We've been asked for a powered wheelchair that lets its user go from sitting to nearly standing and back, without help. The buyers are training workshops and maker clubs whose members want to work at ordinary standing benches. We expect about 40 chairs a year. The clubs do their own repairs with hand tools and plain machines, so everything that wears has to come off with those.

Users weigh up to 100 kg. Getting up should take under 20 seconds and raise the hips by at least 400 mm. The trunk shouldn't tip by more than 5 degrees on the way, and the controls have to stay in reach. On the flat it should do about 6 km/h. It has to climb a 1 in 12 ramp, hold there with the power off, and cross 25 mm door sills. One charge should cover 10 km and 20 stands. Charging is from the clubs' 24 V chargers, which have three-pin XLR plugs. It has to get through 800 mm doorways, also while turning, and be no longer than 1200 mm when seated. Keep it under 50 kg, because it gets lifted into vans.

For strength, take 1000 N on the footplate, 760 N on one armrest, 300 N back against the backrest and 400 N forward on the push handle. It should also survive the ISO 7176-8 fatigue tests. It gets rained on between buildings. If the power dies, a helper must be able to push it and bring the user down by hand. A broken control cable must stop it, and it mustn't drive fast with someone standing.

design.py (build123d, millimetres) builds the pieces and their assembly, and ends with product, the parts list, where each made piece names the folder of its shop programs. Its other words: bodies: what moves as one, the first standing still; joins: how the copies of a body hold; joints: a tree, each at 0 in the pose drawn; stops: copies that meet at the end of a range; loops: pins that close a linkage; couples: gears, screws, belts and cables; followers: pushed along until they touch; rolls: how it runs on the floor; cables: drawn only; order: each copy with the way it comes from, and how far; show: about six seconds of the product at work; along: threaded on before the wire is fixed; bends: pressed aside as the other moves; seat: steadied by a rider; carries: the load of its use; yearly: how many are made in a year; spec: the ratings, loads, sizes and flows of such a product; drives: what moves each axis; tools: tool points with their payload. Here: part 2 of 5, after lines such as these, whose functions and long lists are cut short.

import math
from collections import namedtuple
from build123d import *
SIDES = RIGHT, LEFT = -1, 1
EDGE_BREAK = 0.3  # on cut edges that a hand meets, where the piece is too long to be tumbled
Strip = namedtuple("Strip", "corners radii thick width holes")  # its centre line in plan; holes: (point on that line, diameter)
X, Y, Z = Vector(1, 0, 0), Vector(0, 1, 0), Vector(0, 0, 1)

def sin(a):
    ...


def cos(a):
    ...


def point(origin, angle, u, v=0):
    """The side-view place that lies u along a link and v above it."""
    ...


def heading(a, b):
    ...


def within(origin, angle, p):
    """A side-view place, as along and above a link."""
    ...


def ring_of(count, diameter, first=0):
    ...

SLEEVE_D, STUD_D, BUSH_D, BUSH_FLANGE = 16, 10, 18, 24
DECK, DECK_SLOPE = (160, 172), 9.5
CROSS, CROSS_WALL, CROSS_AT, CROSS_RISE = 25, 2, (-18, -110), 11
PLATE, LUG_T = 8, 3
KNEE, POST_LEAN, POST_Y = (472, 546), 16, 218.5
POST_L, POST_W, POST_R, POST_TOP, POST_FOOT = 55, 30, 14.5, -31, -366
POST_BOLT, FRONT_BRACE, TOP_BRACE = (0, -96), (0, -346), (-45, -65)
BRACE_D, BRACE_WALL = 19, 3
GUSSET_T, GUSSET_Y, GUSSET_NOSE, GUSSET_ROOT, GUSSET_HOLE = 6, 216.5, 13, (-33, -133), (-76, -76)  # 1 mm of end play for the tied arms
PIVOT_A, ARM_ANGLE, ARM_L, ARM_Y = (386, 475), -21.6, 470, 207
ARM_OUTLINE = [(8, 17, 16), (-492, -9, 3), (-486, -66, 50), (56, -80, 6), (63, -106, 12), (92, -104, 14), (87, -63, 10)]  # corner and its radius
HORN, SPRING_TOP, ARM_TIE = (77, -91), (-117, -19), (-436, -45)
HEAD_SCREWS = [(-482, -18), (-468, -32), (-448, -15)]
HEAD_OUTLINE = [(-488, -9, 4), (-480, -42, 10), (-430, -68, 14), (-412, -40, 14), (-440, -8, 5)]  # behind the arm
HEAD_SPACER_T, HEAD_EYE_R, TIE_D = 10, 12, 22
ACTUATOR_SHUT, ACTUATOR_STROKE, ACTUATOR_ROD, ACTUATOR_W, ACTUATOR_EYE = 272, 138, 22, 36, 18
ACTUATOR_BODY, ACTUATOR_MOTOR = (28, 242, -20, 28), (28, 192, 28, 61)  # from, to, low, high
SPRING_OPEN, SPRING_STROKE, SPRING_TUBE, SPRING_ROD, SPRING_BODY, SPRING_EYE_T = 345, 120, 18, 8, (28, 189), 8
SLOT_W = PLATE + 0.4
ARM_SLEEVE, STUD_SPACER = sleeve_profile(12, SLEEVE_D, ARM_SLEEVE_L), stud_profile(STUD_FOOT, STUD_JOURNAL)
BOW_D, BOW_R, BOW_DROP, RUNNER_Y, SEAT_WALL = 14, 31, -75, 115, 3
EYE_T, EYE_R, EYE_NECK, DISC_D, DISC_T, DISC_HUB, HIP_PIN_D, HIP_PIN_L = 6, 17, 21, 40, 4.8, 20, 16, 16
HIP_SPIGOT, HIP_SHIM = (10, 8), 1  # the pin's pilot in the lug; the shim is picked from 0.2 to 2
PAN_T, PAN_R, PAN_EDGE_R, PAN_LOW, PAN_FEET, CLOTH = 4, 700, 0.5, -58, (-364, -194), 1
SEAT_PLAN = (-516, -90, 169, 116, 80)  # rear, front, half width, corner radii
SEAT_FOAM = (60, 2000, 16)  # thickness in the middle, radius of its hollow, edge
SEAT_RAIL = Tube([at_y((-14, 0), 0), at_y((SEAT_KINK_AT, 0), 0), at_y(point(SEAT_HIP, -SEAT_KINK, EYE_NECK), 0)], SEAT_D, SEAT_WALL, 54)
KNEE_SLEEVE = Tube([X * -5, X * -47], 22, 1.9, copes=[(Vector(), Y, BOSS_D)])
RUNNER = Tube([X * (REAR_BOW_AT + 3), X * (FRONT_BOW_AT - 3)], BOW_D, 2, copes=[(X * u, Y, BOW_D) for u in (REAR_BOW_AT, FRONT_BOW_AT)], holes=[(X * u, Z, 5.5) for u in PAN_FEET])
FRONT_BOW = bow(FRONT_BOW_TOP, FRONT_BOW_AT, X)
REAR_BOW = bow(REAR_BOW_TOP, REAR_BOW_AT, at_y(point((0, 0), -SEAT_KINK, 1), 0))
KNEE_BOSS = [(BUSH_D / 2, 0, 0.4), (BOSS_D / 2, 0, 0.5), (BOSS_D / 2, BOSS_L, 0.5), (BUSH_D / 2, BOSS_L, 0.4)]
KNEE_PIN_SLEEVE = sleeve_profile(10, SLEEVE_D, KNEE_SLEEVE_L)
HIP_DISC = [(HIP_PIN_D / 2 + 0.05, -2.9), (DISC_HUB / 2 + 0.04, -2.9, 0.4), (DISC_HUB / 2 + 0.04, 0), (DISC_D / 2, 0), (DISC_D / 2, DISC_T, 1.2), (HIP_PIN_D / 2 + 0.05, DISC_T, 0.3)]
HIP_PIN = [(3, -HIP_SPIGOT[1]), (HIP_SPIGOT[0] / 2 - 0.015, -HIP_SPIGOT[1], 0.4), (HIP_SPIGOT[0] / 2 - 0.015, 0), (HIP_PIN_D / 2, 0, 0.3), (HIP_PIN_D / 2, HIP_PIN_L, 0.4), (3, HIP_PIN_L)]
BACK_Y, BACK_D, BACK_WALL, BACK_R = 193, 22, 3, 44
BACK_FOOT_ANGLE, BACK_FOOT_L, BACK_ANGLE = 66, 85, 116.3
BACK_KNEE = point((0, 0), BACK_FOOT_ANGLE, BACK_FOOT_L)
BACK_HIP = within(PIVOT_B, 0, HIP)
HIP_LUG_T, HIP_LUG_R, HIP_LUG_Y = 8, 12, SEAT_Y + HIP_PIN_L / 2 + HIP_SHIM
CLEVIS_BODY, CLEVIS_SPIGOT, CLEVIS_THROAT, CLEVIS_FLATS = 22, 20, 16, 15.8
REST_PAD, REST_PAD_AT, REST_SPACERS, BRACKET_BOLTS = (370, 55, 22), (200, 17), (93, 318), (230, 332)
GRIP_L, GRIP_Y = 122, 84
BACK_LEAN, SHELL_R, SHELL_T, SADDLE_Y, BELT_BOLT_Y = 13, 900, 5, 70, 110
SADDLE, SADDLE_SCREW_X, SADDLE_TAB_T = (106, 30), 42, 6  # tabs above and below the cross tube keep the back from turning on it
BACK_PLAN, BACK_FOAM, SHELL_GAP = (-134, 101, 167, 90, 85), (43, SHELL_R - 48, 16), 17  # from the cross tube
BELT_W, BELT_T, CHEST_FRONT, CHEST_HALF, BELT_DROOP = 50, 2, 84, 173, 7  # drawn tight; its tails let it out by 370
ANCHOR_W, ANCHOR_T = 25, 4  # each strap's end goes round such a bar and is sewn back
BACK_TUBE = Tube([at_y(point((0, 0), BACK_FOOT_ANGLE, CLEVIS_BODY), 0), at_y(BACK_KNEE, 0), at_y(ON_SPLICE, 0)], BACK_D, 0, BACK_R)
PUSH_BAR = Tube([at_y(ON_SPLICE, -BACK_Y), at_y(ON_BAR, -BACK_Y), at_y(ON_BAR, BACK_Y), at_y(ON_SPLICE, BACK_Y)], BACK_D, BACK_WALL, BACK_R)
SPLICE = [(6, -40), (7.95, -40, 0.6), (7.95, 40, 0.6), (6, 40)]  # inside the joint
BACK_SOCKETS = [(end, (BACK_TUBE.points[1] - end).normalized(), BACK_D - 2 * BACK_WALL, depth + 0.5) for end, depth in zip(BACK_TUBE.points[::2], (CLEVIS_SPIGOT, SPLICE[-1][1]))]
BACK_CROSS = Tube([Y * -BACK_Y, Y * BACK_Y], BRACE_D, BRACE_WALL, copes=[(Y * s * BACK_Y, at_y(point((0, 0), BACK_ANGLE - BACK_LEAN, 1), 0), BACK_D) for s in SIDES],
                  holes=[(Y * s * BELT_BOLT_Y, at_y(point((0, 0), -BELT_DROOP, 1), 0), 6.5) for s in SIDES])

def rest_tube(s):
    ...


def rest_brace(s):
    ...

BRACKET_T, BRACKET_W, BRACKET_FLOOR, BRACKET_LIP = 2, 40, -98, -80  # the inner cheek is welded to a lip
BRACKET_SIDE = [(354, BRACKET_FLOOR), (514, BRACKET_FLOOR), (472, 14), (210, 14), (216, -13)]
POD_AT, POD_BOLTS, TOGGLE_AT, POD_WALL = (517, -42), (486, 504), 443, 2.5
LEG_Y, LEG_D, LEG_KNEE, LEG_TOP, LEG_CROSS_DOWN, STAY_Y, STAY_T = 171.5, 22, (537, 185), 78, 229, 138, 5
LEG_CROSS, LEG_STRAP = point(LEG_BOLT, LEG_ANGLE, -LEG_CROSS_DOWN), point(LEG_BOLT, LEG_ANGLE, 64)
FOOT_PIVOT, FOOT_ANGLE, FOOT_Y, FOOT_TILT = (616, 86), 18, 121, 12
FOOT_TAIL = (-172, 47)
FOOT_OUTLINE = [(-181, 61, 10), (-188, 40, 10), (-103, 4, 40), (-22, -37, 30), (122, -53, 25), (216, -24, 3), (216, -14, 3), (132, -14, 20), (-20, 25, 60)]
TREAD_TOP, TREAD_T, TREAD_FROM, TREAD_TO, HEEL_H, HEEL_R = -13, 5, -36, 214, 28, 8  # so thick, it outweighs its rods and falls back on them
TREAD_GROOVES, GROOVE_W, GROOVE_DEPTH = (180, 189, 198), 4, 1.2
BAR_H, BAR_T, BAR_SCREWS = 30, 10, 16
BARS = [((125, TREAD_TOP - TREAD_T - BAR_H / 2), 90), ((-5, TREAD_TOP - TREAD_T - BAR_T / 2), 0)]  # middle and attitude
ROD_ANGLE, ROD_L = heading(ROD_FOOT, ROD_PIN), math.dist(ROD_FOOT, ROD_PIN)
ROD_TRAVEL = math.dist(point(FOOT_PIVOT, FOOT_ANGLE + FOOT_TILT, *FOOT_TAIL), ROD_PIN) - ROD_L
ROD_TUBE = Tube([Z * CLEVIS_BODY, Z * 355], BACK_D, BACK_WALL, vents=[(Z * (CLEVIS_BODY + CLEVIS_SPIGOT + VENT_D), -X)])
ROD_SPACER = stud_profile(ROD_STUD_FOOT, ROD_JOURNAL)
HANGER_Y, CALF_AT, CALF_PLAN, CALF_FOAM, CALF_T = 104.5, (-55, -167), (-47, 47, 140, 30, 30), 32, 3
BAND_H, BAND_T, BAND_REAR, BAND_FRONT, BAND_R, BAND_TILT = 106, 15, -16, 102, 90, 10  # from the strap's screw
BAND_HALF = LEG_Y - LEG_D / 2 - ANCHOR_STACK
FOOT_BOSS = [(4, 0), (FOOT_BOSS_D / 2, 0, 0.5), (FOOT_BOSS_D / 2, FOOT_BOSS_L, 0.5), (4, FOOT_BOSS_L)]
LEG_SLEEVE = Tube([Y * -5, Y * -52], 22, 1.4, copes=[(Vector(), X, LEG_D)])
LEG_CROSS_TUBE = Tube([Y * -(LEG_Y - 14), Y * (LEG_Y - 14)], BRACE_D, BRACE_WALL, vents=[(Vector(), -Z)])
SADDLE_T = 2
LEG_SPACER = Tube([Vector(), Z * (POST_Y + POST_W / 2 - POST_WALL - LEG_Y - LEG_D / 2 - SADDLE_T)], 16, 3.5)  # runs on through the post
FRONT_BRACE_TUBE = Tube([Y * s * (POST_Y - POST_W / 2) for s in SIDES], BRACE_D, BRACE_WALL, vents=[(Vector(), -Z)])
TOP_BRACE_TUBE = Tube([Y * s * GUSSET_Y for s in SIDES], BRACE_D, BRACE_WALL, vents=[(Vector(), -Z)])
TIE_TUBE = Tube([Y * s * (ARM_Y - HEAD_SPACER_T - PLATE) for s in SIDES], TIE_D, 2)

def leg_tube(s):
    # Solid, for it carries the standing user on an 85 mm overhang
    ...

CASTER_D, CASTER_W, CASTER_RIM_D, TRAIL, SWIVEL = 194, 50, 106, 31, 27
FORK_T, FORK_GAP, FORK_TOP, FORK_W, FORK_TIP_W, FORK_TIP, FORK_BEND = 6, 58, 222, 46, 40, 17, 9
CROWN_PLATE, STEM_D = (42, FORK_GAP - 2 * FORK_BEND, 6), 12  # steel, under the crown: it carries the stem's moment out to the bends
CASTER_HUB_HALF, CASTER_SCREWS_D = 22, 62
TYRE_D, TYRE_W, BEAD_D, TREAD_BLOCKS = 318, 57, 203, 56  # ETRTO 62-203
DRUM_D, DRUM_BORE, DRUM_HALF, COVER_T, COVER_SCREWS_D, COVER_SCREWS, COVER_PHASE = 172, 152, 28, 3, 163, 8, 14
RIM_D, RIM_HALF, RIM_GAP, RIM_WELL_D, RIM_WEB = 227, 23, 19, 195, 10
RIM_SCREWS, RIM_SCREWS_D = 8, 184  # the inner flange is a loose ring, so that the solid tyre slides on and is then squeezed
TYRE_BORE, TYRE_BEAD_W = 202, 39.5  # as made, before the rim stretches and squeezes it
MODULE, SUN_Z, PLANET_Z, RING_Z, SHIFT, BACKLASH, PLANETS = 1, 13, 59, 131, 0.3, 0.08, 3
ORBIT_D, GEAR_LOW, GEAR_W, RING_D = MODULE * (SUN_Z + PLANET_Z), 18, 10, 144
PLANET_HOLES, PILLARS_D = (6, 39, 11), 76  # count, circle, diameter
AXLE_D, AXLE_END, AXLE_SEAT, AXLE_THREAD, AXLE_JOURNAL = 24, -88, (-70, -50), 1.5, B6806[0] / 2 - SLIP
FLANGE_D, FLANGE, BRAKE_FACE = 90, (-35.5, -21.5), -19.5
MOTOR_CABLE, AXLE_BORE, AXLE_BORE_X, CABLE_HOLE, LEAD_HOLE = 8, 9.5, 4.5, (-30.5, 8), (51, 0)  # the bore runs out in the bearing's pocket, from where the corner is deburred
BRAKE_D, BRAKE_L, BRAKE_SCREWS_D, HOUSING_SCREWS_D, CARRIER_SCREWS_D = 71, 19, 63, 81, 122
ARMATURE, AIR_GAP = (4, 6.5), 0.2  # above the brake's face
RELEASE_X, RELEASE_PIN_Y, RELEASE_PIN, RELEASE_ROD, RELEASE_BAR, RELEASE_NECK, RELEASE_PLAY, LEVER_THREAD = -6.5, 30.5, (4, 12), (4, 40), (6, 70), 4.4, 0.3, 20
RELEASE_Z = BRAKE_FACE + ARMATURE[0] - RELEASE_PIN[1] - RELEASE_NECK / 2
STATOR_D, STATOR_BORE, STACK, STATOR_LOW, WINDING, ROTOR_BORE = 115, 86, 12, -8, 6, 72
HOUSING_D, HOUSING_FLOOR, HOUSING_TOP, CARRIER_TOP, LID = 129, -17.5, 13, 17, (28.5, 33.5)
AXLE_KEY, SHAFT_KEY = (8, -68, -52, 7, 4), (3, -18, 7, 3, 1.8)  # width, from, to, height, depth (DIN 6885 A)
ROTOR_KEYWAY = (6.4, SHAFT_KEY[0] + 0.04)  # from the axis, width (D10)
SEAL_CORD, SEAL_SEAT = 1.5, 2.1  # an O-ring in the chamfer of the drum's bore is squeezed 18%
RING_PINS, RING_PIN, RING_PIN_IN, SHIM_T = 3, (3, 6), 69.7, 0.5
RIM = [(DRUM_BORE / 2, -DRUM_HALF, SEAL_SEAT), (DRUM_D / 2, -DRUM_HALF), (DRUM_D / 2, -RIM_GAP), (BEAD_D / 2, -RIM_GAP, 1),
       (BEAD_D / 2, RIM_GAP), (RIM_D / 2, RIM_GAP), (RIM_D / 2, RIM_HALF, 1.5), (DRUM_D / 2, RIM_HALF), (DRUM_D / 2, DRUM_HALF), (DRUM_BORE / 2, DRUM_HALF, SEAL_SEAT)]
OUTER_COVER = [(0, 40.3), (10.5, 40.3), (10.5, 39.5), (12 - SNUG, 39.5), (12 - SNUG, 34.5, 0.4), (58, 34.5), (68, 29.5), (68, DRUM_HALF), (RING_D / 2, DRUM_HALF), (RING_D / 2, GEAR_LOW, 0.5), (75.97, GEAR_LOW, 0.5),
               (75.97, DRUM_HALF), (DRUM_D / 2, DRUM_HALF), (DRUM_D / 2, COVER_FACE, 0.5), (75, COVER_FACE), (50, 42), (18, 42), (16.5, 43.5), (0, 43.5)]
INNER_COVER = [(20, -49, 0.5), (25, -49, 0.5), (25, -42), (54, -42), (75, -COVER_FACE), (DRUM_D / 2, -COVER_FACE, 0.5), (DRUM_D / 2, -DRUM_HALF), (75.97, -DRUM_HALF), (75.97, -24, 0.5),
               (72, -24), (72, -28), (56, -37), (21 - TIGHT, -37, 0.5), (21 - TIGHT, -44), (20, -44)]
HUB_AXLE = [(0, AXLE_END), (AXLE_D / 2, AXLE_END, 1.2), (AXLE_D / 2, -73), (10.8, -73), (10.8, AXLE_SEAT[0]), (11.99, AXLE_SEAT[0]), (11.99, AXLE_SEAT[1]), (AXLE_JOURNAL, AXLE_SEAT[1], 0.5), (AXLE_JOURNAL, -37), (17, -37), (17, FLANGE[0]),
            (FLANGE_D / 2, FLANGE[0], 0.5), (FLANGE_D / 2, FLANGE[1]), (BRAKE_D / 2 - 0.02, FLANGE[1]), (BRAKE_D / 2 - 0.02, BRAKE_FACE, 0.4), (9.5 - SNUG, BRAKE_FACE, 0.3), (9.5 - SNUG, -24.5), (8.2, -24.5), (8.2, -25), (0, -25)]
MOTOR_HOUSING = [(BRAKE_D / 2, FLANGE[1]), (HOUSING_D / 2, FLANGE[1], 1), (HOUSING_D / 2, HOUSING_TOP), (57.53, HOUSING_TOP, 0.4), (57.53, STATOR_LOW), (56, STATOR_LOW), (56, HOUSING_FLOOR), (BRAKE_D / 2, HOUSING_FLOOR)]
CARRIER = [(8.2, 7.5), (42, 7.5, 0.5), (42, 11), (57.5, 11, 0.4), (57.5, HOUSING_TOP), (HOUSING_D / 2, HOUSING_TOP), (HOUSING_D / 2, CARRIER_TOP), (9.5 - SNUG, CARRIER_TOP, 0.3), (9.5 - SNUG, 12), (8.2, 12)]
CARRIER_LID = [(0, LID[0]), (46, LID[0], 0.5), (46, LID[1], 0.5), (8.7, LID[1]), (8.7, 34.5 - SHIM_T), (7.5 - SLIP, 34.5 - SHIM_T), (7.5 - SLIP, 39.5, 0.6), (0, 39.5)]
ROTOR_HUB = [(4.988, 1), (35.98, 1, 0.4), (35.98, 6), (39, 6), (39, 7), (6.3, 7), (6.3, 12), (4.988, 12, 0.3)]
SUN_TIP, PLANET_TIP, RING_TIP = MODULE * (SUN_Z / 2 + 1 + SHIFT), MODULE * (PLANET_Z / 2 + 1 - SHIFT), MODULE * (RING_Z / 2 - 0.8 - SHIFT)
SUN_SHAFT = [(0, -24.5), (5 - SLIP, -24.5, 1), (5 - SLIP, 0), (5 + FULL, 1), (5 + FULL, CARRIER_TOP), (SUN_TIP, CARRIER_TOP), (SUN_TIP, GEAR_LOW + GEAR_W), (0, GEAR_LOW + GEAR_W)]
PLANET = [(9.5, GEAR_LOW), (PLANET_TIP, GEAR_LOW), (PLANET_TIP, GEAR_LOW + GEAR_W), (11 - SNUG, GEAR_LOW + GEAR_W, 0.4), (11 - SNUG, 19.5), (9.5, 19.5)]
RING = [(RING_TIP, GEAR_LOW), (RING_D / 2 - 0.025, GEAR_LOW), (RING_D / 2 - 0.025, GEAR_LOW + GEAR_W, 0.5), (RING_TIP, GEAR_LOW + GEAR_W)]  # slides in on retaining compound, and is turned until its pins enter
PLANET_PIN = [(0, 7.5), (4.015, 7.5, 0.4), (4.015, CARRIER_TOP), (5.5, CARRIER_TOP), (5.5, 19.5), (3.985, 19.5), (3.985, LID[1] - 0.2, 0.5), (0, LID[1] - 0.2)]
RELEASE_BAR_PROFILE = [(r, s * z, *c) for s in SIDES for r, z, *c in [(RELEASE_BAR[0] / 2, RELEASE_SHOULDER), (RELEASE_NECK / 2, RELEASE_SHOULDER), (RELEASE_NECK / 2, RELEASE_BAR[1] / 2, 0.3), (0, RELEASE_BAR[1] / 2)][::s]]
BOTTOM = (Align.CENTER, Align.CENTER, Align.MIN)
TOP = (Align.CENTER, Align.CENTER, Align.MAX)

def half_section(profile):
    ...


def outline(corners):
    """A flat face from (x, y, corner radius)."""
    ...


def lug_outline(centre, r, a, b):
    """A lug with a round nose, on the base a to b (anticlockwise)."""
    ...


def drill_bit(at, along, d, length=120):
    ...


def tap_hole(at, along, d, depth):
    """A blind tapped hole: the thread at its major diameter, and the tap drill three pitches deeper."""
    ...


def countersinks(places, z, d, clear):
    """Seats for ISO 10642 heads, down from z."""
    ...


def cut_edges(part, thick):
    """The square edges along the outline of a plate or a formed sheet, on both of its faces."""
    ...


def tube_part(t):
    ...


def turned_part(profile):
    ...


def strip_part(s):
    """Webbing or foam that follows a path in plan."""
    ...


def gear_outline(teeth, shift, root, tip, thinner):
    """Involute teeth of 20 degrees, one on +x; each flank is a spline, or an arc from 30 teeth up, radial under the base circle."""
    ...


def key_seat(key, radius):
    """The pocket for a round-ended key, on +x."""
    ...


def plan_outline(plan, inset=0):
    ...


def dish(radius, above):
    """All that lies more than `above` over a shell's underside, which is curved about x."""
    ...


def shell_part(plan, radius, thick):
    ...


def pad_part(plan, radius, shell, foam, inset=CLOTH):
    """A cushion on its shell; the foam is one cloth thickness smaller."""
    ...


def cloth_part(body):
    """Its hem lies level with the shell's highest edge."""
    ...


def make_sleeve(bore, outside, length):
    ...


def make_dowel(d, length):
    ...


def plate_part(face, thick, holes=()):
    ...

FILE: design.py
def make_gusset():
    nose = within(KNEE, POST_LEAN, PIVOT_A)
    return plate_part(lug_outline(nose, GUSSET_NOSE, (-POST_L / 2, GUSSET_ROOT[1]), (-POST_L / 2, GUSSET_ROOT[0])), GUSSET_T, [(nose, 12), (GUSSET_HOLE, 6.5)])


def make_front_brace():
    return tube_part(FRONT_BRACE_TUBE)


def make_top_brace():
    return tube_part(TOP_BRACE_TUBE)


def make_hanger():
    """Carries a footplate rod and the calf plate from the top brace. A bar through its hole and the gussets' lines it up for welding."""
    back = CALF_AT[0] - CALF_T
    face = outline([(-26, -46, 17), (-26, -84, 17), (back, -112, 10), (back, -200), (back - 14, -200, 4), (back - 20, -100, 20), (-92, -82, 11), (-72, -46, 17)])
    return plate_part(face, PLATE, [(TOP_BRACE, BRACE_D + 0.2), (GUSSET_HOLE, 6.5)])


def make_calf_plate():
    return plate_part(plan_outline(CALF_PLAN), CALF_T)


def make_calf_pad(inset=CLOTH):
    with BuildPart() as pad:
        extrude(plan_outline(CALF_PLAN, inset), CALF_FOAM - inset, taper=1.5)
        fillet(pad.faces().sort_by(Axis.Z)[-1].edges(), 16 - inset)
    return pad.part


def make_calf_cover():
    return cloth_part(make_calf_pad)


def make_right_leg_tube():
    return tube_part(leg_tube(RIGHT))


def make_left_leg_tube():
    return tube_part(leg_tube(LEFT))


def make_leg_sleeve():
    return tube_part(LEG_SLEEVE)


def make_leg_cross_tube():
    return tube_part(LEG_CROSS_TUBE)


def make_leg_spacer():
    return tube_part(LEG_SPACER)


def make_saddle_washer():
    with BuildPart() as washer:
        with Locations((0, 0, SADDLE_T)):
            Cylinder(LEG_SPACER.d / 2, SADDLE_T + 3, align=TOP)
        add([drill_bit((0, 0, -LEG_D / 2), X, LEG_D), drill_bit((0, 0, 0), Z, 8.5)], mode=Mode.SUBTRACT)
    return washer.part


STAY_TO = point(KNEE, POST_LEAN, *FRONT_BRACE)


def make_leg_stay():
    span = math.dist(LEG_CROSS, STAY_TO)
    return plate_part(outline([(-16.5, -16.5, 16.5), (span + 16.5, -16.5, 16.5), (span + 16.5, 16.5, 16.5), (-16.5, 16.5, 16.5)]), STAY_T, [((0, 0), LEG_SLEEVE.d + 0.2), ((span, 0), BRACE_D + 0.2)])


def make_foot_boss():
    return turned_part(FOOT_BOSS)


# A strap starts at its sewn-back end, which lies against it (50 long at the knees, 36 at the chest, box-stitched), and turns round the anchor bar.
KNEE_BUCKLE_Y, LOOP_R, LOOP_END, LAYER = 52, (ANCHOR_T + BELT_T) / 2, (ANCHOR_W + BELT_T) / 2, BELT_T + 0.4


def knee_band():
    half, front, r = (size - BAND_T / 2 for size in (BAND_HALF, BAND_FRONT, BAND_R))
    return Strip([(BAND_REAR, -half), (front, -half), (front, half), (BAND_REAR, half)], [0, r, r, 0], BAND_T, BAND_H, [((0, s * half), 16) for s in SIDES])


def knee_strap(end, meets=20, sewn=30):
    """From the right leg tube round the knees to y = end; meets and sewn are angles round the band's corner."""
    half, front, r = (size + BELT_T / 2 for size in (BAND_HALF, BAND_FRONT, BAND_R))
    centre, over, outer = (front - r, r - half), r + LAYER, half + 2 * LOOP_R
    kink = (centre[0] + (over - (r + 2 * LOOP_R) * cos(meets)) / sin(meets), -outer)
    back = [point(centre, meets + sewn - 90, over, 3), point(centre, meets + sewn / 2 - 90, over / cos(sewn / 2)), kink]
    return Strip([*back, (-LOOP_END, -outer), (-LOOP_END, -half), (front, -half), (front, end)], [0, over, 5, LOOP_R, LOOP_R, r, 0], BELT_T, BELT_W, [((0, -y), 6.5) for y in (half, outer)])


def chest_strap(r=16, sewn=36):
    """From the cross tube round the right edge of the pad to the buckle, where its tail doubles back inside."""
    rear, half, front = CHEST_REAR + BELT_T / 2, CHEST_HALF - BELT_T / 2, CHEST_FRONT - BELT_T / 2
    main, loop = rear + 2 * LOOP_R, LOOP_END - BELT_BOLT_Y
    first, second = (main, -BELT_BOLT_Y - 28), (26, -half)
    slant = heading(first, second) + 90
    kink = (rear, first[1] + (2 * LOOP_R * cos(slant) - LAYER) / sin(slant))
    tail = [(front - 2 * LOOP_R, -2), (front - 2 * LOOP_R, -48), (front - LAYER, -62), (front - LAYER, LAYER - half), (42, LAYER - half)]
    corners = [point(kink, slant - 90, sewn), kink, (rear, loop), (main, loop), first, second, (front, -half), (front, -2), *tail]
    return Strip(corners, [0, 5, LOOP_R, LOOP_R, r, r, r, LOOP_R, LOOP_R, 5, 5, r - LAYER, 0], BELT_T, BELT_W, [((x, -BELT_BOLT_Y), 6.5) for x in (rear, main)])


CHEST_REAR = BRACE_D / 2
KNEE_BAND, LONG_KNEE_STRAP, SHORT_KNEE_STRAP, CHEST_STRAP = knee_band(), knee_strap(KNEE_BUCKLE_Y - 26), knee_strap(4 - KNEE_BUCKLE_Y), chest_strap()


def make_knee_band():
    return strip_part(KNEE_BAND)


def make_long_knee_strap():
    return strip_part(LONG_KNEE_STRAP)


def make_short_knee_strap():
    return strip_part(SHORT_KNEE_STRAP)


def make_chest_strap():
    return strip_part(CHEST_STRAP)


ANCHOR_R = 1.9


def make_strap_anchor():
    """Round-edged flat bar: the strap pulls on it over its whole width."""
    with BuildPart() as anchor:
        with BuildSketch(Plane.XZ):
            RectangleRounded(ANCHOR_W, ANCHOR_T, ANCHOR_R)
        extrude(amount=BELT_W / 2, both=True)
        Cylinder(3.25, 2 * ANCHOR_T, mode=Mode.SUBTRACT)
    return anchor.part


def belt_clip(y):
    """The bar under a buckle that bites on the webbing."""
    with BuildPart() as clip:
        with Locations((0, y)):
            Box(BELT_W + 6, 10, BELT_T + 1.5, align=TOP)
            Box(BELT_W, 10, BELT_T - 0.2, align=TOP, mode=Mode.SUBTRACT)
    return clip.part


def make_buckle():
    """Lies on z = 0, with the belt along y."""
    with BuildPart() as buckle:
        with BuildSketch():
            with Locations((0, -8)):
                RectangleRounded(BELT_W + 6, 58, 7)
        extrude(amount=20)
        fillet(buckle.edges().group_by(Axis.Z)[-1], 4)
        with Locations((0, 12, 20)):
            Box(34, 12, 3, mode=Mode.SUBTRACT)  # release button
        add(belt_clip(-10))
    return buckle.part


def make_buckle_tongue():
    with BuildPart() as tongue:
        with BuildSketch():
            with Locations((0, 32)):
                RectangleRounded(70, 22, 6)
                SlotOverall(54, 5, mode=Mode.SUBTRACT)
        extrude(amount=14)
        add(belt_clip(38))
    return tongue.part


# ---------------------------------------------------------------- footplate
def bar_screws():
    return [point(at, angle, s * BAR_SCREWS / 2) for at, angle in BARS for s in SIDES]


def foot_arm_part(s):
    with BuildPart() as arm:
        add(plate_part(outline(FOOT_OUTLINE), PLATE, [((0, 0), 10), (FOOT_TAIL, 10), *[(p, 5.5) for p in bar_screws()]]))
        chamfer(cut_edges(arm.part, PLATE), EDGE_BREAK)
        seats = countersinks(bar_screws(), PLATE, 5, 5.5)
        add(seats if s == RIGHT else [c.mirror(Plane.XY.offset(PLATE / 2)) for c in seats], mode=Mode.SUBTRACT)
    return arm.part


def make_right_foot_arm():
    return foot_arm_part(RIGHT)


def make_left_foot_arm():
    return foot_arm_part(LEFT)


def make_foot_bar():
    with BuildPart() as bar:
        Box(BAR_H, 2 * FOOT_Y, BAR_T)
        add([tap_hole((x * BAR_SCREWS / 2, s * FOOT_Y, 0), Y * -s, 5, 11) for x in SIDES for s in SIDES], mode=Mode.SUBTRACT)
    return bar.part


TREAD_HALF = FOOT_Y - 0.5


def make_tread():
    with BuildPart() as tread:
        with BuildSketch(Plane.XZ):
            add(outline([(TREAD_TO, 0), (TREAD_FROM, 0, HEEL_R + TREAD_T), (TREAD_FROM, HEEL_H), (TREAD_FROM + TREAD_T, HEEL_H), (TREAD_FROM + TREAD_T, TREAD_T, HEEL_R), (TREAD_TO, TREAD_T)]))
        extrude(amount=TREAD_HALF, both=True)
        with BuildSketch(Plane.XY.offset(TREAD_T)):
            with Locations(*[(x, 0) for x in TREAD_GROOVES]):
                Rectangle(GROOVE_W, 2 * FOOT_Y)  # grip grooves
        extrude(amount=-GROOVE_DEPTH, mode=Mode.SUBTRACT)
    return tread.part


def make_rod_tube():
    return tube_part(ROD_TUBE)


def make_rod_tongue():
    """Its weld closes the tube's mouth. The slot lets the toe ride up over a kerb."""
    root, top = ROD_TUBE.points[1].Z, ROD_L + ROD_TRAVEL + 12
    with BuildPart() as tongue:
        extrude(outline([(root - 20, -6.8), (root, -6.8), (root, -12), (top, -12, 11), (top, 12, 11), (root, 12), (root, 6.8), (root - 20, 6.8)]), PLATE)
        with BuildSketch():
            with Locations((ROD_L + ROD_TRAVEL / 2, 0)):
                SlotOverall(ROD_TRAVEL + STUD_D + 0.1, STUD_D + 0.1)
        extrude(amount=PLATE, mode=Mode.SUBTRACT)
    return tongue.part


def make_rod_spacer():
    return turned_part(ROD_SPACER)


def make_clevis():
    r, spigot = BACK_D / 2, BACK_D / 2 - BACK_WALL - 0.05
    with BuildPart() as clevis:
        with BuildSketch(Plane.XZ):
            with BuildLine():
                Polyline((r, 0), (r, CLEVIS_BODY), (spigot, CLEVIS_BODY), (spigot, CLEVIS_BODY + CLEVIS_SPIGOT - 1), (spigot - 1, CLEVIS_BODY + CLEVIS_SPIGOT), (0, CLEVIS_BODY + CLEVIS_SPIGOT), (0, -r))
                RadiusArc((0, -r), (r, 0), -r)
            make_face()
        revolve(axis=Axis.Z)
        with Locations((0, 0, CLEVIS_THROAT)):
            Box(30, SLOT_W, 30, align=TOP, mode=Mode.SUBTRACT)
            with Locations(*[(0, s * (CLEVIS_FLATS / 2 + 5)) for s in SIDES]):
                Box(30, 10, 30, align=TOP, mode=Mode.SUBTRACT)
        add(drill_bit((0, 0, 0), Y, 8), mode=Mode.SUBTRACT)
    return clevis.part


# ---------------------------------------------------------------- casters
FORK_ROOT = FORK_TOP - FORK_T - FORK_BEND


def fork_leg():
    """A leg below its bend, as (forward, height, corner radius)."""
    tip = CASTER_D / 2 - FORK_TIP
    middle = -TRAIL * (FORK_ROOT - tip) / (FORK_ROOT - CASTER_D / 2)
    return [(-FORK_W / 2, FORK_ROOT, 0), (middle - FORK_TIP_W / 2, tip, 8), (middle + FORK_TIP_W / 2, tip, 8), (FORK_W / 2, FORK_ROOT, 0)]


def make_fork():
    half = FORK_GAP / 2
    with BuildPart() as fork:
        with BuildSketch(Plane.YZ):
            add(outline([(-half - FORK_T, FORK_ROOT), (-half, FORK_ROOT), (-half, FORK_TOP - FORK_T, FORK_BEND), (half, FORK_TOP - FORK_T, FORK_BEND), (half, FORK_ROOT),
                         (half + FORK_T, FORK_ROOT), (half + FORK_T, FORK_TOP, FORK_BEND + FORK_T), (-half - FORK_T, FORK_TOP, FORK_BEND + FORK_T)]))
        extrude(amount=FORK_W / 2, both=True)
        with BuildSketch(Plane.XZ.offset(half), Plane.XZ.offset(-half - FORK_T)):
            add(outline(fork_leg()))
            with Locations((-TRAIL, CASTER_D / 2)):
                Circle(4.15, mode=Mode.SUBTRACT)
        extrude(amount=FORK_T)
        with Locations((0, 0, FORK_TOP)):
            Cylinder(STEM_D / 2 + 0.1, 3 * FORK_T, mode=Mode.SUBTRACT)
    return fork.part


def make_crown_plate():
    return plate_part(RectangleRounded(*CROWN_PLATE[:2], 3).face(), CROWN_PLATE[2], [((0, 0), STEM_D + 0.2)])


def make_caster_tyre():
    r, half, rim = CASTER_D / 2, CASTER_W / 2, CASTER_RIM_D / 2
    with BuildPart() as tyre:
        with BuildSketch(Plane.XZ):
            add(outline([(rim - 4, -18), (rim, -18), (rim, -21), (rim + 12, -half, 20), (r, -half, 23), (r, half, 23), (rim + 12, half, 20), (rim, 21), (rim, 18), (rim - 4, 18)]))
            with Locations(*[point((r - 23, s * 2), s * a, 23) for s in SIDES for a in (6, 24, 42, 58)]):
                Circle(1, mode=Mode.SUBTRACT)  # grooves
        revolve(axis=Axis.Z)
    return tyre.part


def make_caster_hub():
    rim, half = CASTER_RIM_D / 2, CASTER_HUB_HALF
    side = [(9.5, half - 7), (10.97, half - 7), (10.97, half), (16, half), (19, 13), (41, 13), (45, 21), (rim, 21), (rim, 18), (rim - 4, 18)]
    with BuildPart() as hub:
        revolve(half_section([(r, -z) for r, z in side] + side[::-1]), Axis.Z)
        with PolarLocations(CASTER_SCREWS_D / 2, 4):
            Cylinder(2.5, 40, mode=Mode.SUBTRACT)
    return hub.part


def make_caster_hub_bolt():
    with BuildPart() as bolt:
        revolve(half_section([(0, -17), (4.3, -17, 0.5), (4.3, -13), (2.5, -13), (2.5, 13), (4.3, 13), (4.3, 17, 0.5), (0, 17)]), Axis.Z)
        with BuildSketch(Plane.XY.offset(14.5), Plane.XY.offset(-17)):
            RegularPolygon(2, 6, major_radius=False)
        extrude(amount=2.5, mode=Mode.SUBTRACT)
    return bolt.part


# ---------------------------------------------------------------- hub motors
def make_drive_tyre():
    r, half, bead = TYRE_D / 2, TYRE_W / 2, TYRE_BORE / 2
    with BuildPart() as tyre:
        with BuildSketch(Plane.XZ):
            with BuildLine():
                Polyline((bead, 0), (bead, TYRE_BEAD_W / 2), (RIM_D / 2, TYRE_BEAD_W / 2), (RIM_D / 2 + 0.5, RIM_HALF))
                ThreePointArc((RIM_D / 2 + 0.5, RIM_HALF), (r - 27, half), (r - 5, 17))
                Polyline((r - 5, 17), (r - 1.5, 9), (r - 3.5, 9), (r - 3.5, 7), (r - 0.9, 7), (r, 2), (r, 0))  # shoulder, groove and crown
                mirror(about=Plane.XZ)
            make_face()
        revolve(axis=Axis.Z)
        sipe = Solid.extrude(Face(Wire.make_polygon([(r - 3.2, -1.2, 8), (r - 7.5, -1.2, 17), (r - 19, -1.2, half + 1), (r + 2, -1.2, half + 1), (r + 2, -1.2, 8)])), (0, 2.4, 0))
        crown = Solid.make_box(5, 2, 16, Plane((r - 2.5, -1, -8)))
        add([cut.rotate(Axis.Z, (k + step) * 360 / TREAD_BLOCKS) for k in range(TREAD_BLOCKS) for cut, step in ((sipe, 0.25), (sipe.mirror(Plane.XY), 0.25), (crown, 0.75))], mode=Mode.SUBTRACT)
    return tyre.part


COVER_HOLES = ring_of(COVER_SCREWS, COVER_SCREWS_D)
HOUSING_HOLES, BRAKE_HOLES, CARRIER_HOLES, PIN_HOLES = ring_of(6, HOUSING_SCREWS_D, 30), ring_of(3, BRAKE_SCREWS_D, 60), ring_of(6, CARRIER_SCREWS_D, 30), ring_of(PLANETS, ORBIT_D)
RIM_HOLES, PILLAR_HOLES = ring_of(RIM_SCREWS, RIM_SCREWS_D, 180 / RIM_SCREWS), ring_of(PLANETS, PILLARS_D, 180 / PLANETS)
RELEASE_PINS, LEVER_TAP = [(RELEASE_X, s * RELEASE_PIN_Y) for s in SIDES], 19
LEVER_W, LEVER_L, LEVER_STOP, LEVER_STOP_IN = 9, 42, (3, 20), 8  # two pins in the axle's end stop the lever at drive and at free, and keep it in
LEVER_STOPS = [(RELEASE_X + (LEVER_W + LEVER_STOP[0]) / 2, s * 7.5) for s in SIDES]


def ring_pins(first=0):
    """Radial spring pins key the ring gear to the cover; the drum's bore keeps them in. z runs outward from a pin's inner end."""
    return [Rot(0, 0, first + k * 360 / RING_PINS) * Pos(RING_PIN_IN, 0, GEAR_LOW + GEAR_W / 2) * Rot(0, 90, 0) for k in range(RING_PINS)]


def ring_pin_holes(first=0):
    r = RING_PIN[0] / 2
    bit = Solid.revolve(half_section([(0, -1.1), (r, -0.2), (r, 8), (0, 8)]), 360, Axis.Z)
    return [bit.moved(place) for place in ring_pins(first)]


def make_rim():
    with BuildPart() as rim:
        revolve(half_section(RIM), Axis.Z)
        revolve(half_section([(DRUM_D / 2, RIM_WEB - RIM_GAP), (RIM_WELL_D / 2, RIM_WEB - RIM_GAP), (RIM_WELL_D / 2, DRUM_HALF), (DRUM_D / 2, DRUM_HALF)]), Axis.Z, mode=Mode.SUBTRACT)
        add([tap_hole((*p, s * DRUM_HALF), Z * -s, 4, 9) for p in COVER_HOLES for s in SIDES], mode=Mode.SUBTRACT)
        with Locations(*[(*p, -RIM_GAP) for p in RIM_HOLES]):
            Cylinder(2.5, RIM_WEB, align=BOTTOM, mode=Mode.SUBTRACT)
    return rim.part


def make_rim_ring():
    return plate_part(Circle(RIM_D / 2).face(), RIM_HALF - RIM_GAP, [((0, 0), DRUM_D + 0.4), *[(p, 5.5) for p in RIM_HOLES]])


def cover_part(profile):
    with BuildPart() as cover:
        revolve(half_section(profile), Axis.Z)
        with Locations(*COVER_HOLES):
            Cylinder(2.25, 100, mode=Mode.SUBTRACT)
    return cover.part


def make_outer_cover():
    with BuildPart() as cover:
        add(cover_part(OUTER_COVER))
        add(ring_pin_holes(), mode=Mode.SUBTRACT)
    return cover.part


def make_ring_pin():
    d, length = RING_PIN
    with BuildPart() as pin:
        add(make_dowel(d, length))
        Cylinder(0.3 * d, length, align=BOTTOM, mode=Mode.SUBTRACT)
        Box(d, 0.4, length, align=(Align.MIN, Align.CENTER, Align.MIN), mode=Mode.SUBTRACT)
    return pin.part


def make_cover_seal():
    with BuildPart() as seal:
        Torus((DRUM_BORE + SEAL_CORD) / 2, SEAL_CORD / 2)
    return seal.part

def make_inner_cover():
    return cover_part(INNER_COVER)


def make_hub_axle():
    with BuildPart() as axle:
        revolve(half_section(HUB_AXLE), Axis.Z)
        add(key_seat(AXLE_KEY, AXLE_D / 2).rotate(Axis.Z, 90), mode=Mode.SUBTRACT)
        with Locations((AXLE_BORE_X, 0, AXLE_END)):  # the cable's way
            Cylinder(AXLE_BORE / 2, BRAKE_FACE - AXLE_END, align=BOTTOM, mode=Mode.SUBTRACT)
        add(Solid.make_cylinder(CABLE_HOLE[1] / 2, FLANGE_D, Plane((AXLE_BORE_X, 0, CABLE_HOLE[0]), z_dir=X)), mode=Mode.SUBTRACT)
        with Locations((RELEASE_X, 0, AXLE_END)):  # the freewheel's way
            Cylinder(3, LEVER_TAP, align=BOTTOM, mode=Mode.SUBTRACT)
            Cylinder(2.5, RELEASE_Z - AXLE_END, align=BOTTOM, mode=Mode.SUBTRACT)
        with Locations(*[(*p, AXLE_END) for p in LEVER_STOPS]):
            Cylinder(LEVER_STOP[0] / 2, LEVER_STOP_IN, align=BOTTOM, mode=Mode.SUBTRACT)
        add(drill_bit((RELEASE_X, 0, RELEASE_Z), Y, RELEASE_BAR[0] + 1), mode=Mode.SUBTRACT)
        with Locations(*[(*p, RELEASE_Z) for p in RELEASE_PINS]):
            Cylinder(RELEASE_PIN[0] / 2 + 0.05, BRAKE_FACE - RELEASE_Z, align=BOTTOM, mode=Mode.SUBTRACT)
        add([drill_bit((*p, FLANGE[1]), Z, 4, 30) for p in HOUSING_HOLES] + [drill_bit((*p, FLANGE[1]), Z, 3, 30) for p in BRAKE_HOLES], mode=Mode.SUBTRACT)
    return axle.part


def make_release_bar():
    return turned_part(RELEASE_BAR_PROFILE)


def make_freewheel_lever():
    """Its thread stands on z = 0; the handle points along y."""
    with BuildPart() as lever:
        Cylinder(6, 12, align=TOP)
        with BuildSketch(Plane.XY.offset(-12)):
            RectangleRounded(LEVER_W, LEVER_L, 3, align=(Align.CENTER, Align.MIN))
        extrude(amount=8)
        revolve(half_section([(0, 0), (3, 0), (3, LEVER_THREAD, 0.5), (0, LEVER_THREAD)]), Axis.Z)
    return lever.part


MOTOR_PLUG, MOTOR_PLUG_Y = (15, 64), 90  # tied behind the rear cross member
PLUG_REACH = (CROSS + MOTOR_PLUG[0]) / 2


def make_motor_plug():
    """Both halves, mated; the motor's half passes through the axle's nut and its block."""
    r, length, bore = MOTOR_PLUG[0] / 2, MOTOR_PLUG[1], MOTOR_CABLE / 2
    return turned_part([(bore, 0), (bore + 1, 0), (r, 12), (r, length - 12), (bore + 1, length), (bore, length)])


def make_plug_tie():
    """Round the cross member and the plug that lies behind it."""
    with BuildPart() as tie:
        with BuildSketch():
            for grow, mode in ((1.2, Mode.ADD), (0, Mode.SUBTRACT)):
                half = CROSS / 2 + grow
                add(RectangleRounded(2 * half, 2 * half, 3 + grow, mode=Mode.PRIVATE) + lug_outline((-PLUG_REACH, 0), MOTOR_PLUG[0] / 2 + grow, (3 - CROSS / 2, -half), (3 - CROSS / 2, half)), mode=mode)
            with Locations((-PLUG_REACH - MOTOR_PLUG[0] / 2 - 3.5, 0)):
                Rectangle(6, 6)
        extrude(amount=2.3, both=True)
    return tie.part


def make_motor_housing():
    with BuildPart() as housing:
        revolve(half_section(MOTOR_HOUSING), Axis.Z)
        with Locations(*[(*p, HOUSING_FLOOR) for p in HOUSING_HOLES]):
            CounterSinkHole(2.25, 4.48, 5, 90)
        add([drill_bit((*LEAD_HOLE, HOUSING_FLOOR), Z, AXLE_BORE, 10), *[tap_hole((*p, HOUSING_TOP), -Z, 3, 8) for p in CARRIER_HOLES]], mode=Mode.SUBTRACT)
    return housing.part


def make_carrier():
    with BuildPart() as carrier:
        revolve(half_section(CARRIER), Axis.Z)
        with Locations(*[(*p, CARRIER_TOP) for p in CARRIER_HOLES]):
            CounterSinkHole(1.7, 3.36, 5, 90)
        with Locations(*PIN_HOLES):
            Cylinder(4, 60, mode=Mode.SUBTRACT)
        with Locations(*PILLAR_HOLES):
            Cylinder(2.5, 60, mode=Mode.SUBTRACT)
    return carrier.part


def make_carrier_lid():
    with BuildPart() as lid:
        revolve(half_section(CARRIER_LID), Axis.Z)
        with Locations(*[(*p, LID[1]) for p in PIN_HOLES]):
            Hole(4, 6)
        with Locations(*[(*p, LID[1]) for p in PILLAR_HOLES]):
            CounterSinkHole(2.75, 5.6, 6, 90)
    return lid.part


def make_rotor_hub():
    with BuildPart() as hub:
        revolve(half_section(ROTOR_HUB), Axis.Z)
        Box(*ROTOR_KEYWAY, 30, align=(Align.MIN, Align.CENTER, Align.CENTER), mode=Mode.SUBTRACT)  # DIN 6885 keyway
    return hub.part


def make_sun_shaft():
    with BuildPart() as shaft:
        revolve(half_section(SUN_SHAFT), Axis.Z)
        split(bisect_by=Plane.XY.offset(CARRIER_TOP), keep=Keep.BOTTOM)
        extrude(gear_outline(SUN_Z, SHIFT, SUN_TIP - 2.25 * MODULE, SUN_TIP, BACKLASH).moved(Pos(0, 0, CARRIER_TOP)), GEAR_LOW + GEAR_W - CARRIER_TOP, dir=Z)
        add(key_seat(SHAFT_KEY, 5), mode=Mode.SUBTRACT)
    return shaft.part


def make_planet():
    with BuildPart() as planet:
        extrude(gear_outline(PLANET_Z, -SHIFT, PLANET_TIP - 2.25 * MODULE, PLANET_TIP, BACKLASH).moved(Pos(0, 0, GEAR_LOW)), GEAR_W, dir=Z)
        revolve(half_section([(0, GEAR_LOW), PLANET[0], *PLANET[:-4:-1], (12, GEAR_LOW + GEAR_W), (12, 30), (0, 30)]), Axis.Z, mode=Mode.SUBTRACT)
        with Locations(*ring_of(*PLANET_HOLES[:2])):
            Cylinder(PLANET_HOLES[2] / 2, 80, mode=Mode.SUBTRACT)
    return planet.part


def ring_gaps():
    return gear_outline(RING_Z, -SHIFT, RING_TIP - 0.3, RING_TIP + 2.05 * MODULE, -BACKLASH)


def make_ring_gear():
    with BuildPart() as ring:
        revolve(half_section(RING), Axis.Z)
        extrude(ring_gaps(), 40, dir=Z, mode=Mode.SUBTRACT)
        add(ring_pin_holes(COVER_PHASE - DECK_SLOPE), mode=Mode.SUBTRACT)
    return ring.part


PIN_TOP = PLANET_PIN[-1][1]


def make_planet_pin():
    return turned_part(PLANET_PIN)


def make_stator():
    with BuildPart() as stack:
        add(make_sleeve(STATOR_BORE, STATOR_D, STACK))
        with PolarLocations(STATOR_BORE / 2, 18):
            Box(2.4, 1.2, 3 * STACK, mode=Mode.SUBTRACT)  # slot mouths
    return stack.part


def make_winding():
    """The coil ends on one face of the stack."""
    with BuildPart() as coils:
        revolve(half_section([(44.3, 0), (55.3, 0), (55.3, WINDING, 1.8), (44.3, WINDING, 1.8)]), Axis.Z)
        with Locations((0, 0, WINDING)):
            with PolarLocations(50, 18):
                Box(14, 1.3, 1.5 * WINDING, mode=Mode.SUBTRACT)
    return coils.part


def make_hall_board():
    with BuildPart() as board:
        revolve(half_section([(43.4, 0), (52, 0), (52, 1.2), (43.4, 1.2)]), Axis.Z, 80)
        with Locations(*[Rot(0, 0, a) * Pos(43.7, 0, 1.2) for a in (28, 40, 52)]):
            Box(0.6, 2.8, WINDING - 0.2, align=BOTTOM)  # Hall sensors
    return board.part


def make_rotor():
    with BuildPart() as rotor:
        add(make_sleeve(ROTOR_BORE, STATOR_BORE - 1.2, STACK + 4))
        with PolarLocations(STATOR_BORE / 2, 20):
            Box(7, 0.5, 3 * STACK, mode=Mode.SUBTRACT)  # between the magnets
    return rotor.part


def make_brake_body():
    """The coil and the springs are inside it; it stands on three bushes."""
    with BuildPart() as body:
        revolve(half_section([(9.5, ARMATURE[1] + AIR_GAP), (BRAKE_D / 2, ARMATURE[1] + AIR_GAP), (BRAKE_D / 2, BRAKE_L, 0.6), (9.5, BRAKE_L)]), Axis.Z)
        with Locations(*BRAKE_HOLES):
            Cylinder(3, ARMATURE[1] + AIR_GAP, align=BOTTOM)
        with Locations(*[(*p, BRAKE_L) for p in BRAKE_HOLES]):
            CounterBoreHole(1.7, 3.1, 3, 20)
    return body.part


def make_brake_armature():
    with BuildPart() as armature:
        revolve(half_section([(9.5, ARMATURE[0]), (BRAKE_D / 2, ARMATURE[0]), (BRAKE_D / 2, ARMATURE[1]), (9.5, ARMATURE[1])]), Axis.Z)
        with Locations(*BRAKE_HOLES):
            Cylinder(3.05, 20, mode=Mode.SUBTRACT)
    return armature.part


def make_brake_disc():
    """A mandrel centres it while the brake is screwed down; its hub then guides the shaft in before the magnets pull."""
    with BuildPart() as disc:
        revolve(half_section([(5.02, 0.3), (10, 0.3), (10, 0), (27.5, 0), (27.5, ARMATURE[0]), (9, ARMATURE[0]), (9, 12), (5.02, 12, 1)]), Axis.Z)
        Box(*ROTOR_KEYWAY, 30, align=(Align.MIN, Align.CENTER, Align.CENTER), mode=Mode.SUBTRACT)
        extrude(Plane.YZ * outline([(0, 9), (3, 12), (-3, 12)]), ROTOR_KEYWAY[0], mode=Mode.SUBTRACT)  # lead-in for the key's round end
    return disc.part


def make_shaft_seal():
    return turned_part([(20, 0), (20, 4), (18.8, 4), (18.8, 1.2), (16.5, 1.2), (16.1, 3.6), (AXLE_JOURNAL, 3), (15.5, 0)])


# ---------------------------------------------------------------- lift
def make_lift_arm():
    with BuildPart() as arm:
        add(plate_part(outline(ARM_OUTLINE), PLATE, [((0, 0), BUSH_D), (HORN, 12), (SPRING_TOP, 6.5), (ARM_TIE, 8.5), *[(p, 4) for p in HEAD_SCREWS]]))
        chamfer(cut_edges(arm.part, PLATE), EDGE_BREAK)
    return arm.part


def make_arm_sleeve():
    return turned_part(ARM_SLEEVE)


def make_stud_spacer():
    return turned_part(STUD_SPACER)


def make_head_spacer():
    with BuildPart() as spacer:
        add(plate_part(outline(HEAD_OUTLINE), HEAD_SPACER_T, [(ARM_TIE, 8.5), *[(p, 4.5) for p in HEAD_SCREWS]]))
        with Locations((-ARM_L, 0)):
            Cylinder(BACK_D / 2 + 2, 40, mode=Mode.SUBTRACT)  # room for the clevis
    return spacer.part


def make_head_lug():
    with BuildPart() as lug:
        extrude(outline([*HEAD_OUTLINE, (-ARM_L - 4, HEAD_EYE_R + 6, HEAD_EYE_R)]), PLATE)
        for at, d in [((-ARM_L, 0), 10), (ARM_TIE, 8), *[(p, 4.5) for p in HEAD_SCREWS]]:
            with Locations(at):
                Cylinder(d / 2, 3 * PLATE, mode=Mode.SUBTRACT)
    return lug.part


def make_arm_tie():
    return tube_part(TIE_TUBE)


def make_release_lever():
    with BuildPart() as lever:
        Cylinder(7, 10, align=BOTTOM)
        extrude(outline([(0, -6), (29, -3, 2.5), (29, 3, 2.5), (0, 6)]).moved(Pos(0, 0, 3)), 7)
        Cylinder(3, 10, align=BOTTOM, mode=Mode.SUBTRACT)
    return lever.part


def slotted_eye(way):
    """An actuator's eye at the origin, its shank along way x."""
    with BuildPart() as eye:
        add(Solid.make_cylinder(ACTUATOR_ROD / 2, 41, Plane((-11 * way, 0, 0), z_dir=(way, 0, 0))))
        with BuildSketch(Plane.XZ):
            with Locations((way * 20, 0)):
                SlotOverall(62, 22.1)
        extrude(amount=20, both=True, mode=Mode.INTERSECT)
        Box(50, SLOT_W, 30, mode=Mode.SUBTRACT)
        with Locations(*[(0, s * (ACTUATOR_EYE / 2 + 4.9)) for s in SIDES]):
            Box(28, 10, 30, mode=Mode.SUBTRACT)
        add(drill_bit((0, 0, 0), Y, 10.05), mode=Mode.SUBTRACT)
    return eye.part


def make_actuator_case():
    with BuildPart() as case:
        for (start, end, low, high), width in ((ACTUATOR_BODY, ACTUATOR_W), (ACTUATOR_MOTOR, ACTUATOR_W - 3)):
            with BuildSketch(Plane.YZ.offset(start)):
                with Locations((0, (low + high) / 2 - 2 * (low > 0))):
                    RectangleRounded(width, high - low + 4 * (low > 0), 4)
            extrude(amount=end - start)
        with BuildSketch(Plane.XZ):
            add(outline([(20, -5), (20, -25), (52, -25)]))
        extrude(amount=30, both=True, mode=Mode.SUBTRACT)
        with BuildSketch(Plane.YZ.offset(ACTUATOR_MOTOR[1])):  # socket for the key that winds it down without power
            with Locations((0, sum(ACTUATOR_MOTOR[2:]) / 2)):
                RegularPolygon(3, 6, major_radius=False)
        extrude(amount=-8, mode=Mode.SUBTRACT)
        add(slotted_eye(1))
        add(Solid.make_cylinder(ACTUATOR_ROD / 2 + 0.05, 200, Plane((ACTUATOR_BODY[1], 0, 0), z_dir=(-1, 0, 0))), mode=Mode.SUBTRACT)
    return case.part


def make_actuator_rod():
    with BuildPart() as rod:
        add(slotted_eye(-1))
        add(Solid.make_cylinder(ACTUATOR_ROD / 2, 190, Plane((-30, 0, 0), z_dir=(-1, 0, 0))))
    return rod.part


def spring_eye(way, neck, bore):
    with BuildPart() as eye:
        with BuildSketch(Plane.XZ):
            Circle(8)
            with Locations((way * 7, 0)):
                Rectangle(14, 11)
            Circle(bore / 2 + 0.03, mode=Mode.SUBTRACT)
        extrude(amount=SPRING_EYE_T / 2, both=True)
        add(Solid.make_cylinder(6.5, neck - 14, Plane((way * 14, 0, 0), z_dir=(way, 0, 0))))
    return eye.part


def make_gas_spring_tube():
    start, end = SPRING_BODY
    with BuildPart() as tube:
        revolve(outline([(start, 0), (start + 6, 0), (start + 6, SPRING_ROD / 2 + 0.05), (end, SPRING_ROD / 2 + 0.05), (end, SPRING_TUBE / 2, 2), (start, SPRING_TUBE / 2, 3)]), Axis.X)
        add(spring_eye(1, start, STUD_D))
    return tube.part


def make_gas_spring_rod():
    with BuildPart() as rod:
        add(spring_eye(-1, 26, 8))
        add(Solid.make_cylinder(SPRING_ROD / 2, 160, Plane((-26, 0, 0), z_dir=(-1, 0, 0))))
    return rod.part


# ---------------------------------------------------------------- seat
def make_seat_rail():
    return tube_part(SEAT_RAIL)


def make_knee_sleeve():
    return tube_part(KNEE_SLEEVE)


def make_knee_boss():
    return turned_part(KNEE_BOSS)


def make_knee_pin_sleeve():
    return turned_part(KNEE_PIN_SLEEVE)


def make_front_bow():
    return tube_part(FRONT_BOW)


def make_rear_bow():
    return tube_part(REAR_BOW)


def make_runner():
    return tube_part(RUNNER)


def make_hip_eye():
    with BuildPart() as eye:
        with BuildSketch():
            Circle(EYE_R)
            add(outline([(0, -9), (EYE_NECK, -9), (EYE_NECK, -5.1), (EYE_NECK + 20, -5.1), (EYE_NECK + 20, 5.1), (EYE_NECK, 5.1), (EYE_NECK, 9), (0, 9)]))
            Circle(DISC_HUB / 2, mode=Mode.SUBTRACT)
        extrude(amount=EYE_T)
    return eye.part


def make_hip_disc():
    return turned_part(HIP_DISC)


def make_hip_pin():
    return turned_part(HIP_PIN)


def make_seat_pan():
    with BuildPart() as pan:
        add(shell_part(SEAT_PLAN, PAN_R, PAN_T))
        fillet(cut_edges(pan.part, PAN_T), PAN_EDGE_R)
    return pan.part


def make_seat_pad(inset=CLOTH):
    return pad_part(SEAT_PLAN, PAN_R, PAN_T, SEAT_FOAM, inset)


def make_seat_cover():
    return cloth_part(make_seat_pad)


def make_pan_foot():
    """On a runner's axis, with the middle of the pan at -y."""
    with BuildPart() as foot:
        with Locations((0, 0, 3)):
            Box(26, 18, 40, align=BOTTOM)
        add([dish(PAN_R, 0).moved(Pos(0, -RUNNER_Y, PAN_LOW - BOW_DROP)), drill_bit((0, 0, 0), X, BOW_D)], mode=Mode.SUBTRACT)
        Cylinder(3, 18, align=BOTTOM, mode=Mode.SUBTRACT)
    return foot.part


# ---------------------------------------------------------------- back and armrests
def make_back_tube():
    with BuildPart() as tube:
        add(tube_part(BACK_TUBE))
        for at, along, d, depth in BACK_SOCKETS:
            add(Solid.revolve(half_section([(0, -1), (d / 2, -1), (d / 2, depth), (0, depth + 0.3 * d)]), 360, Axis.Z).moved(Plane(at, z_dir=along).location), mode=Mode.SUBTRACT)
    return tube.part


def make_push_bar():
    return tube_part(PUSH_BAR)


def make_splice():
    return turned_part(SPLICE)


def make_back_cross_tube():
    return tube_part(BACK_CROSS)


def make_right_armrest_tube():
    return tube_part(rest_tube(RIGHT))


def make_left_armrest_tube():
    return tube_part(rest_tube(LEFT))


def make_right_armrest_brace():
    return tube_part(rest_brace(RIGHT))


def make_left_armrest_brace():
    return tube_part(rest_brace(LEFT))


def make_hip_lug():
    middle, half_turn = (BACK_FOOT_ANGLE + BACK_ANGLE) / 2 - 90, (BACK_ANGLE - BACK_FOOT_ANGLE) / 2
    centre, r = point(BACK_KNEE, middle, -BACK_R / cos(half_turn)), BACK_R + BACK_D / 2
    with BuildPart() as lug:
        extrude(lug_outline(BACK_HIP, HIP_LUG_R, point(centre, middle + 19, r), point(centre, middle - 19, r)), HIP_LUG_T, dir=Z)
        for at, d in ((centre, 2 * r), (BACK_HIP, HIP_SPIGOT[0])):
            with Locations(at):
                Cylinder(d / 2, 20, mode=Mode.SUBTRACT)
    return lug.part


def make_back_shell():
    return shell_part(BACK_PLAN, SHELL_R, SHELL_T)


def make_back_pad(inset=CLOTH):
    return pad_part(BACK_PLAN, SHELL_R, SHELL_T, BACK_FOAM, inset)


def make_back_cover():
    return cloth_part(make_back_pad)


def make_back_saddle():
    """On the cross tube's axis, with the middle of the shell at -y; it lies on two tabs, and clears their welds."""
    with BuildPart() as saddle:
        with Locations((0, 0, SADDLE_TAB_T / 2)):
            Box(*SADDLE, 30, align=BOTTOM)
        add([dish(SHELL_R, 0).moved(Pos(0, -SADDLE_Y, SHELL_GAP)), drill_bit((0, 0, 0), Y, BRACE_D + 8)], mode=Mode.SUBTRACT)
        with Locations(*[(s * SADDLE_SCREW_X, 0, SADDLE_TAB_T / 2) for s in SIDES]):
            Cylinder(3, 12, align=BOTTOM, mode=Mode.SUBTRACT)
    return saddle.part


def make_saddle_tab():
    root, tip, half = BRACE_D / 2, SADDLE[0] / 2, SADDLE[1] / 2
    return plate_part(outline([(root, -half), (tip, -half, 6), (tip, half, 6), (root, half)]), SADDLE_TAB_T, [((SADDLE_SCREW_X, 0), 5.5)])


def make_grip():
    half = GRIP_L / 2
    with BuildPart() as grip:
        with BuildSketch(Plane.XZ):
            with BuildLine():
                Polyline((15, -half), (BACK_D / 2 - 0.35, -half), (BACK_D / 2 - 0.35, half), (15, half))
                Spline(*[(r, s * z * half) for s, rows in ((1, 1), (-1, -1)) for r, z in [(15, 1), (17.5, 0.86), (15, 0.6), (18, 0.22)][::rows]])
            make_face()
        revolve(axis=Axis.Z)
    return grip.part


def make_arm_pad():
    length, width, thick = REST_PAD
    with BuildPart() as pad:
        with BuildSketch():
            RectangleRounded(length, width, 24)
        extrude(amount=thick)
        fillet(pad.edges().group_by(Axis.Z)[-1], 15)
        fillet(pad.edges().group_by(Axis.Z)[0], 3)
        with Locations(*[(u - REST_PAD_AT[0], 0) for u in REST_SPACERS]):
            Cylinder(2.5, 12, align=BOTTOM, mode=Mode.SUBTRACT)  # moulded-in nuts
    return pad.part


def make_pad_spacer():
    with BuildPart() as spacer:
        with BuildSketch(Plane.XY.offset(6)):
            RectangleRounded(36, 20, 6)
        extrude(amount=REST_PAD_AT[1] - 6)
        add([drill_bit((0, 0, 0), X, BACK_D), drill_bit((0, 0, 0), Z, 5.5)], mode=Mode.SUBTRACT)
    return spacer.part


def make_tube_plug():
    r, ribs = BACK_D / 2, BACK_D / 2 - BACK_WALL + 0.04
    return turned_part([(0, -3), (r - 5, -3), (r - 5, -10), (ribs, -10, 0.6), (ribs, 0), (r, 0), (r, 3), (r - 4, 5.5), (0, 6)])


def make_cable_tie(reach, r, bundle=8):
    """Round a tube of radius r and the cables that lie reach from its axis."""
    with BuildPart() as tie:
        with BuildSketch():
            for grow, mode in ((1.2, Mode.ADD), (0, Mode.SUBTRACT)):
                lean = math.degrees(math.acos((r - bundle) / reach))
                a, b = ([point(c, s * lean, size + grow) for s in SIDES] for c, size in (((0, 0), r), ((reach, 0), bundle)))
                add(Face(Wire([Edge.make_three_point_arc(a[1], (-r - grow, 0), a[0]), Edge.make_line(a[0], b[0]), Edge.make_three_point_arc(b[0], (reach + bundle + grow, 0), b[1]), Edge.make_line(b[1], a[1])])), mode=mode)
            with Locations((reach + bundle + 3.5, 0)):
                Rectangle(6, 6)
        extrude(amount=2, both=True)
    return tie.part


BAND_TIE_AT, BAND_TIE = -181, (-74, 7.5)


def make_arm_band():
    """Round the right arm and the cables on its inner face."""
    low, high = BAND_TIE
    with BuildPart() as band:
        with BuildSketch(Plane.YZ):
            for g, mode in ((1.2, Mode.ADD), (0, Mode.SUBTRACT)):
                add(outline([(-g, low - g, g), (PLATE + g, low - g, g), (PLATE + 13 + g, -42, 6 + g), (PLATE + 13 + g, -24, 6 + g), (PLATE + g, high + g, g), (-g, high + g, g)]), mode=mode)
        extrude(amount=2.3, both=True)
    return band.part


# ---------------------------------------------------------------- joystick
BRACKET_BEND = 2
BRACKET_ROOT = BRACKET_FLOOR + BRACKET_T + BRACKET_BEND
BRACKET_WALL = [(BRACKET_SIDE[0][0], BRACKET_ROOT), (BRACKET_SIDE[1][0] - 1, BRACKET_ROOT), *[(*p, 3) for p in BRACKET_SIDE[2:]]]
BRACKET_LIP_OUTLINE = [*BRACKET_WALL[:2], (BRACKET_WALL[1][0] - 6, BRACKET_LIP), (BRACKET_WALL[0][0], BRACKET_LIP)]
BRACKET_FLOOR_HOLES = [*[(u, 5.5) for u in POD_BOLTS], (TOGGLE_AT, 6.4)]
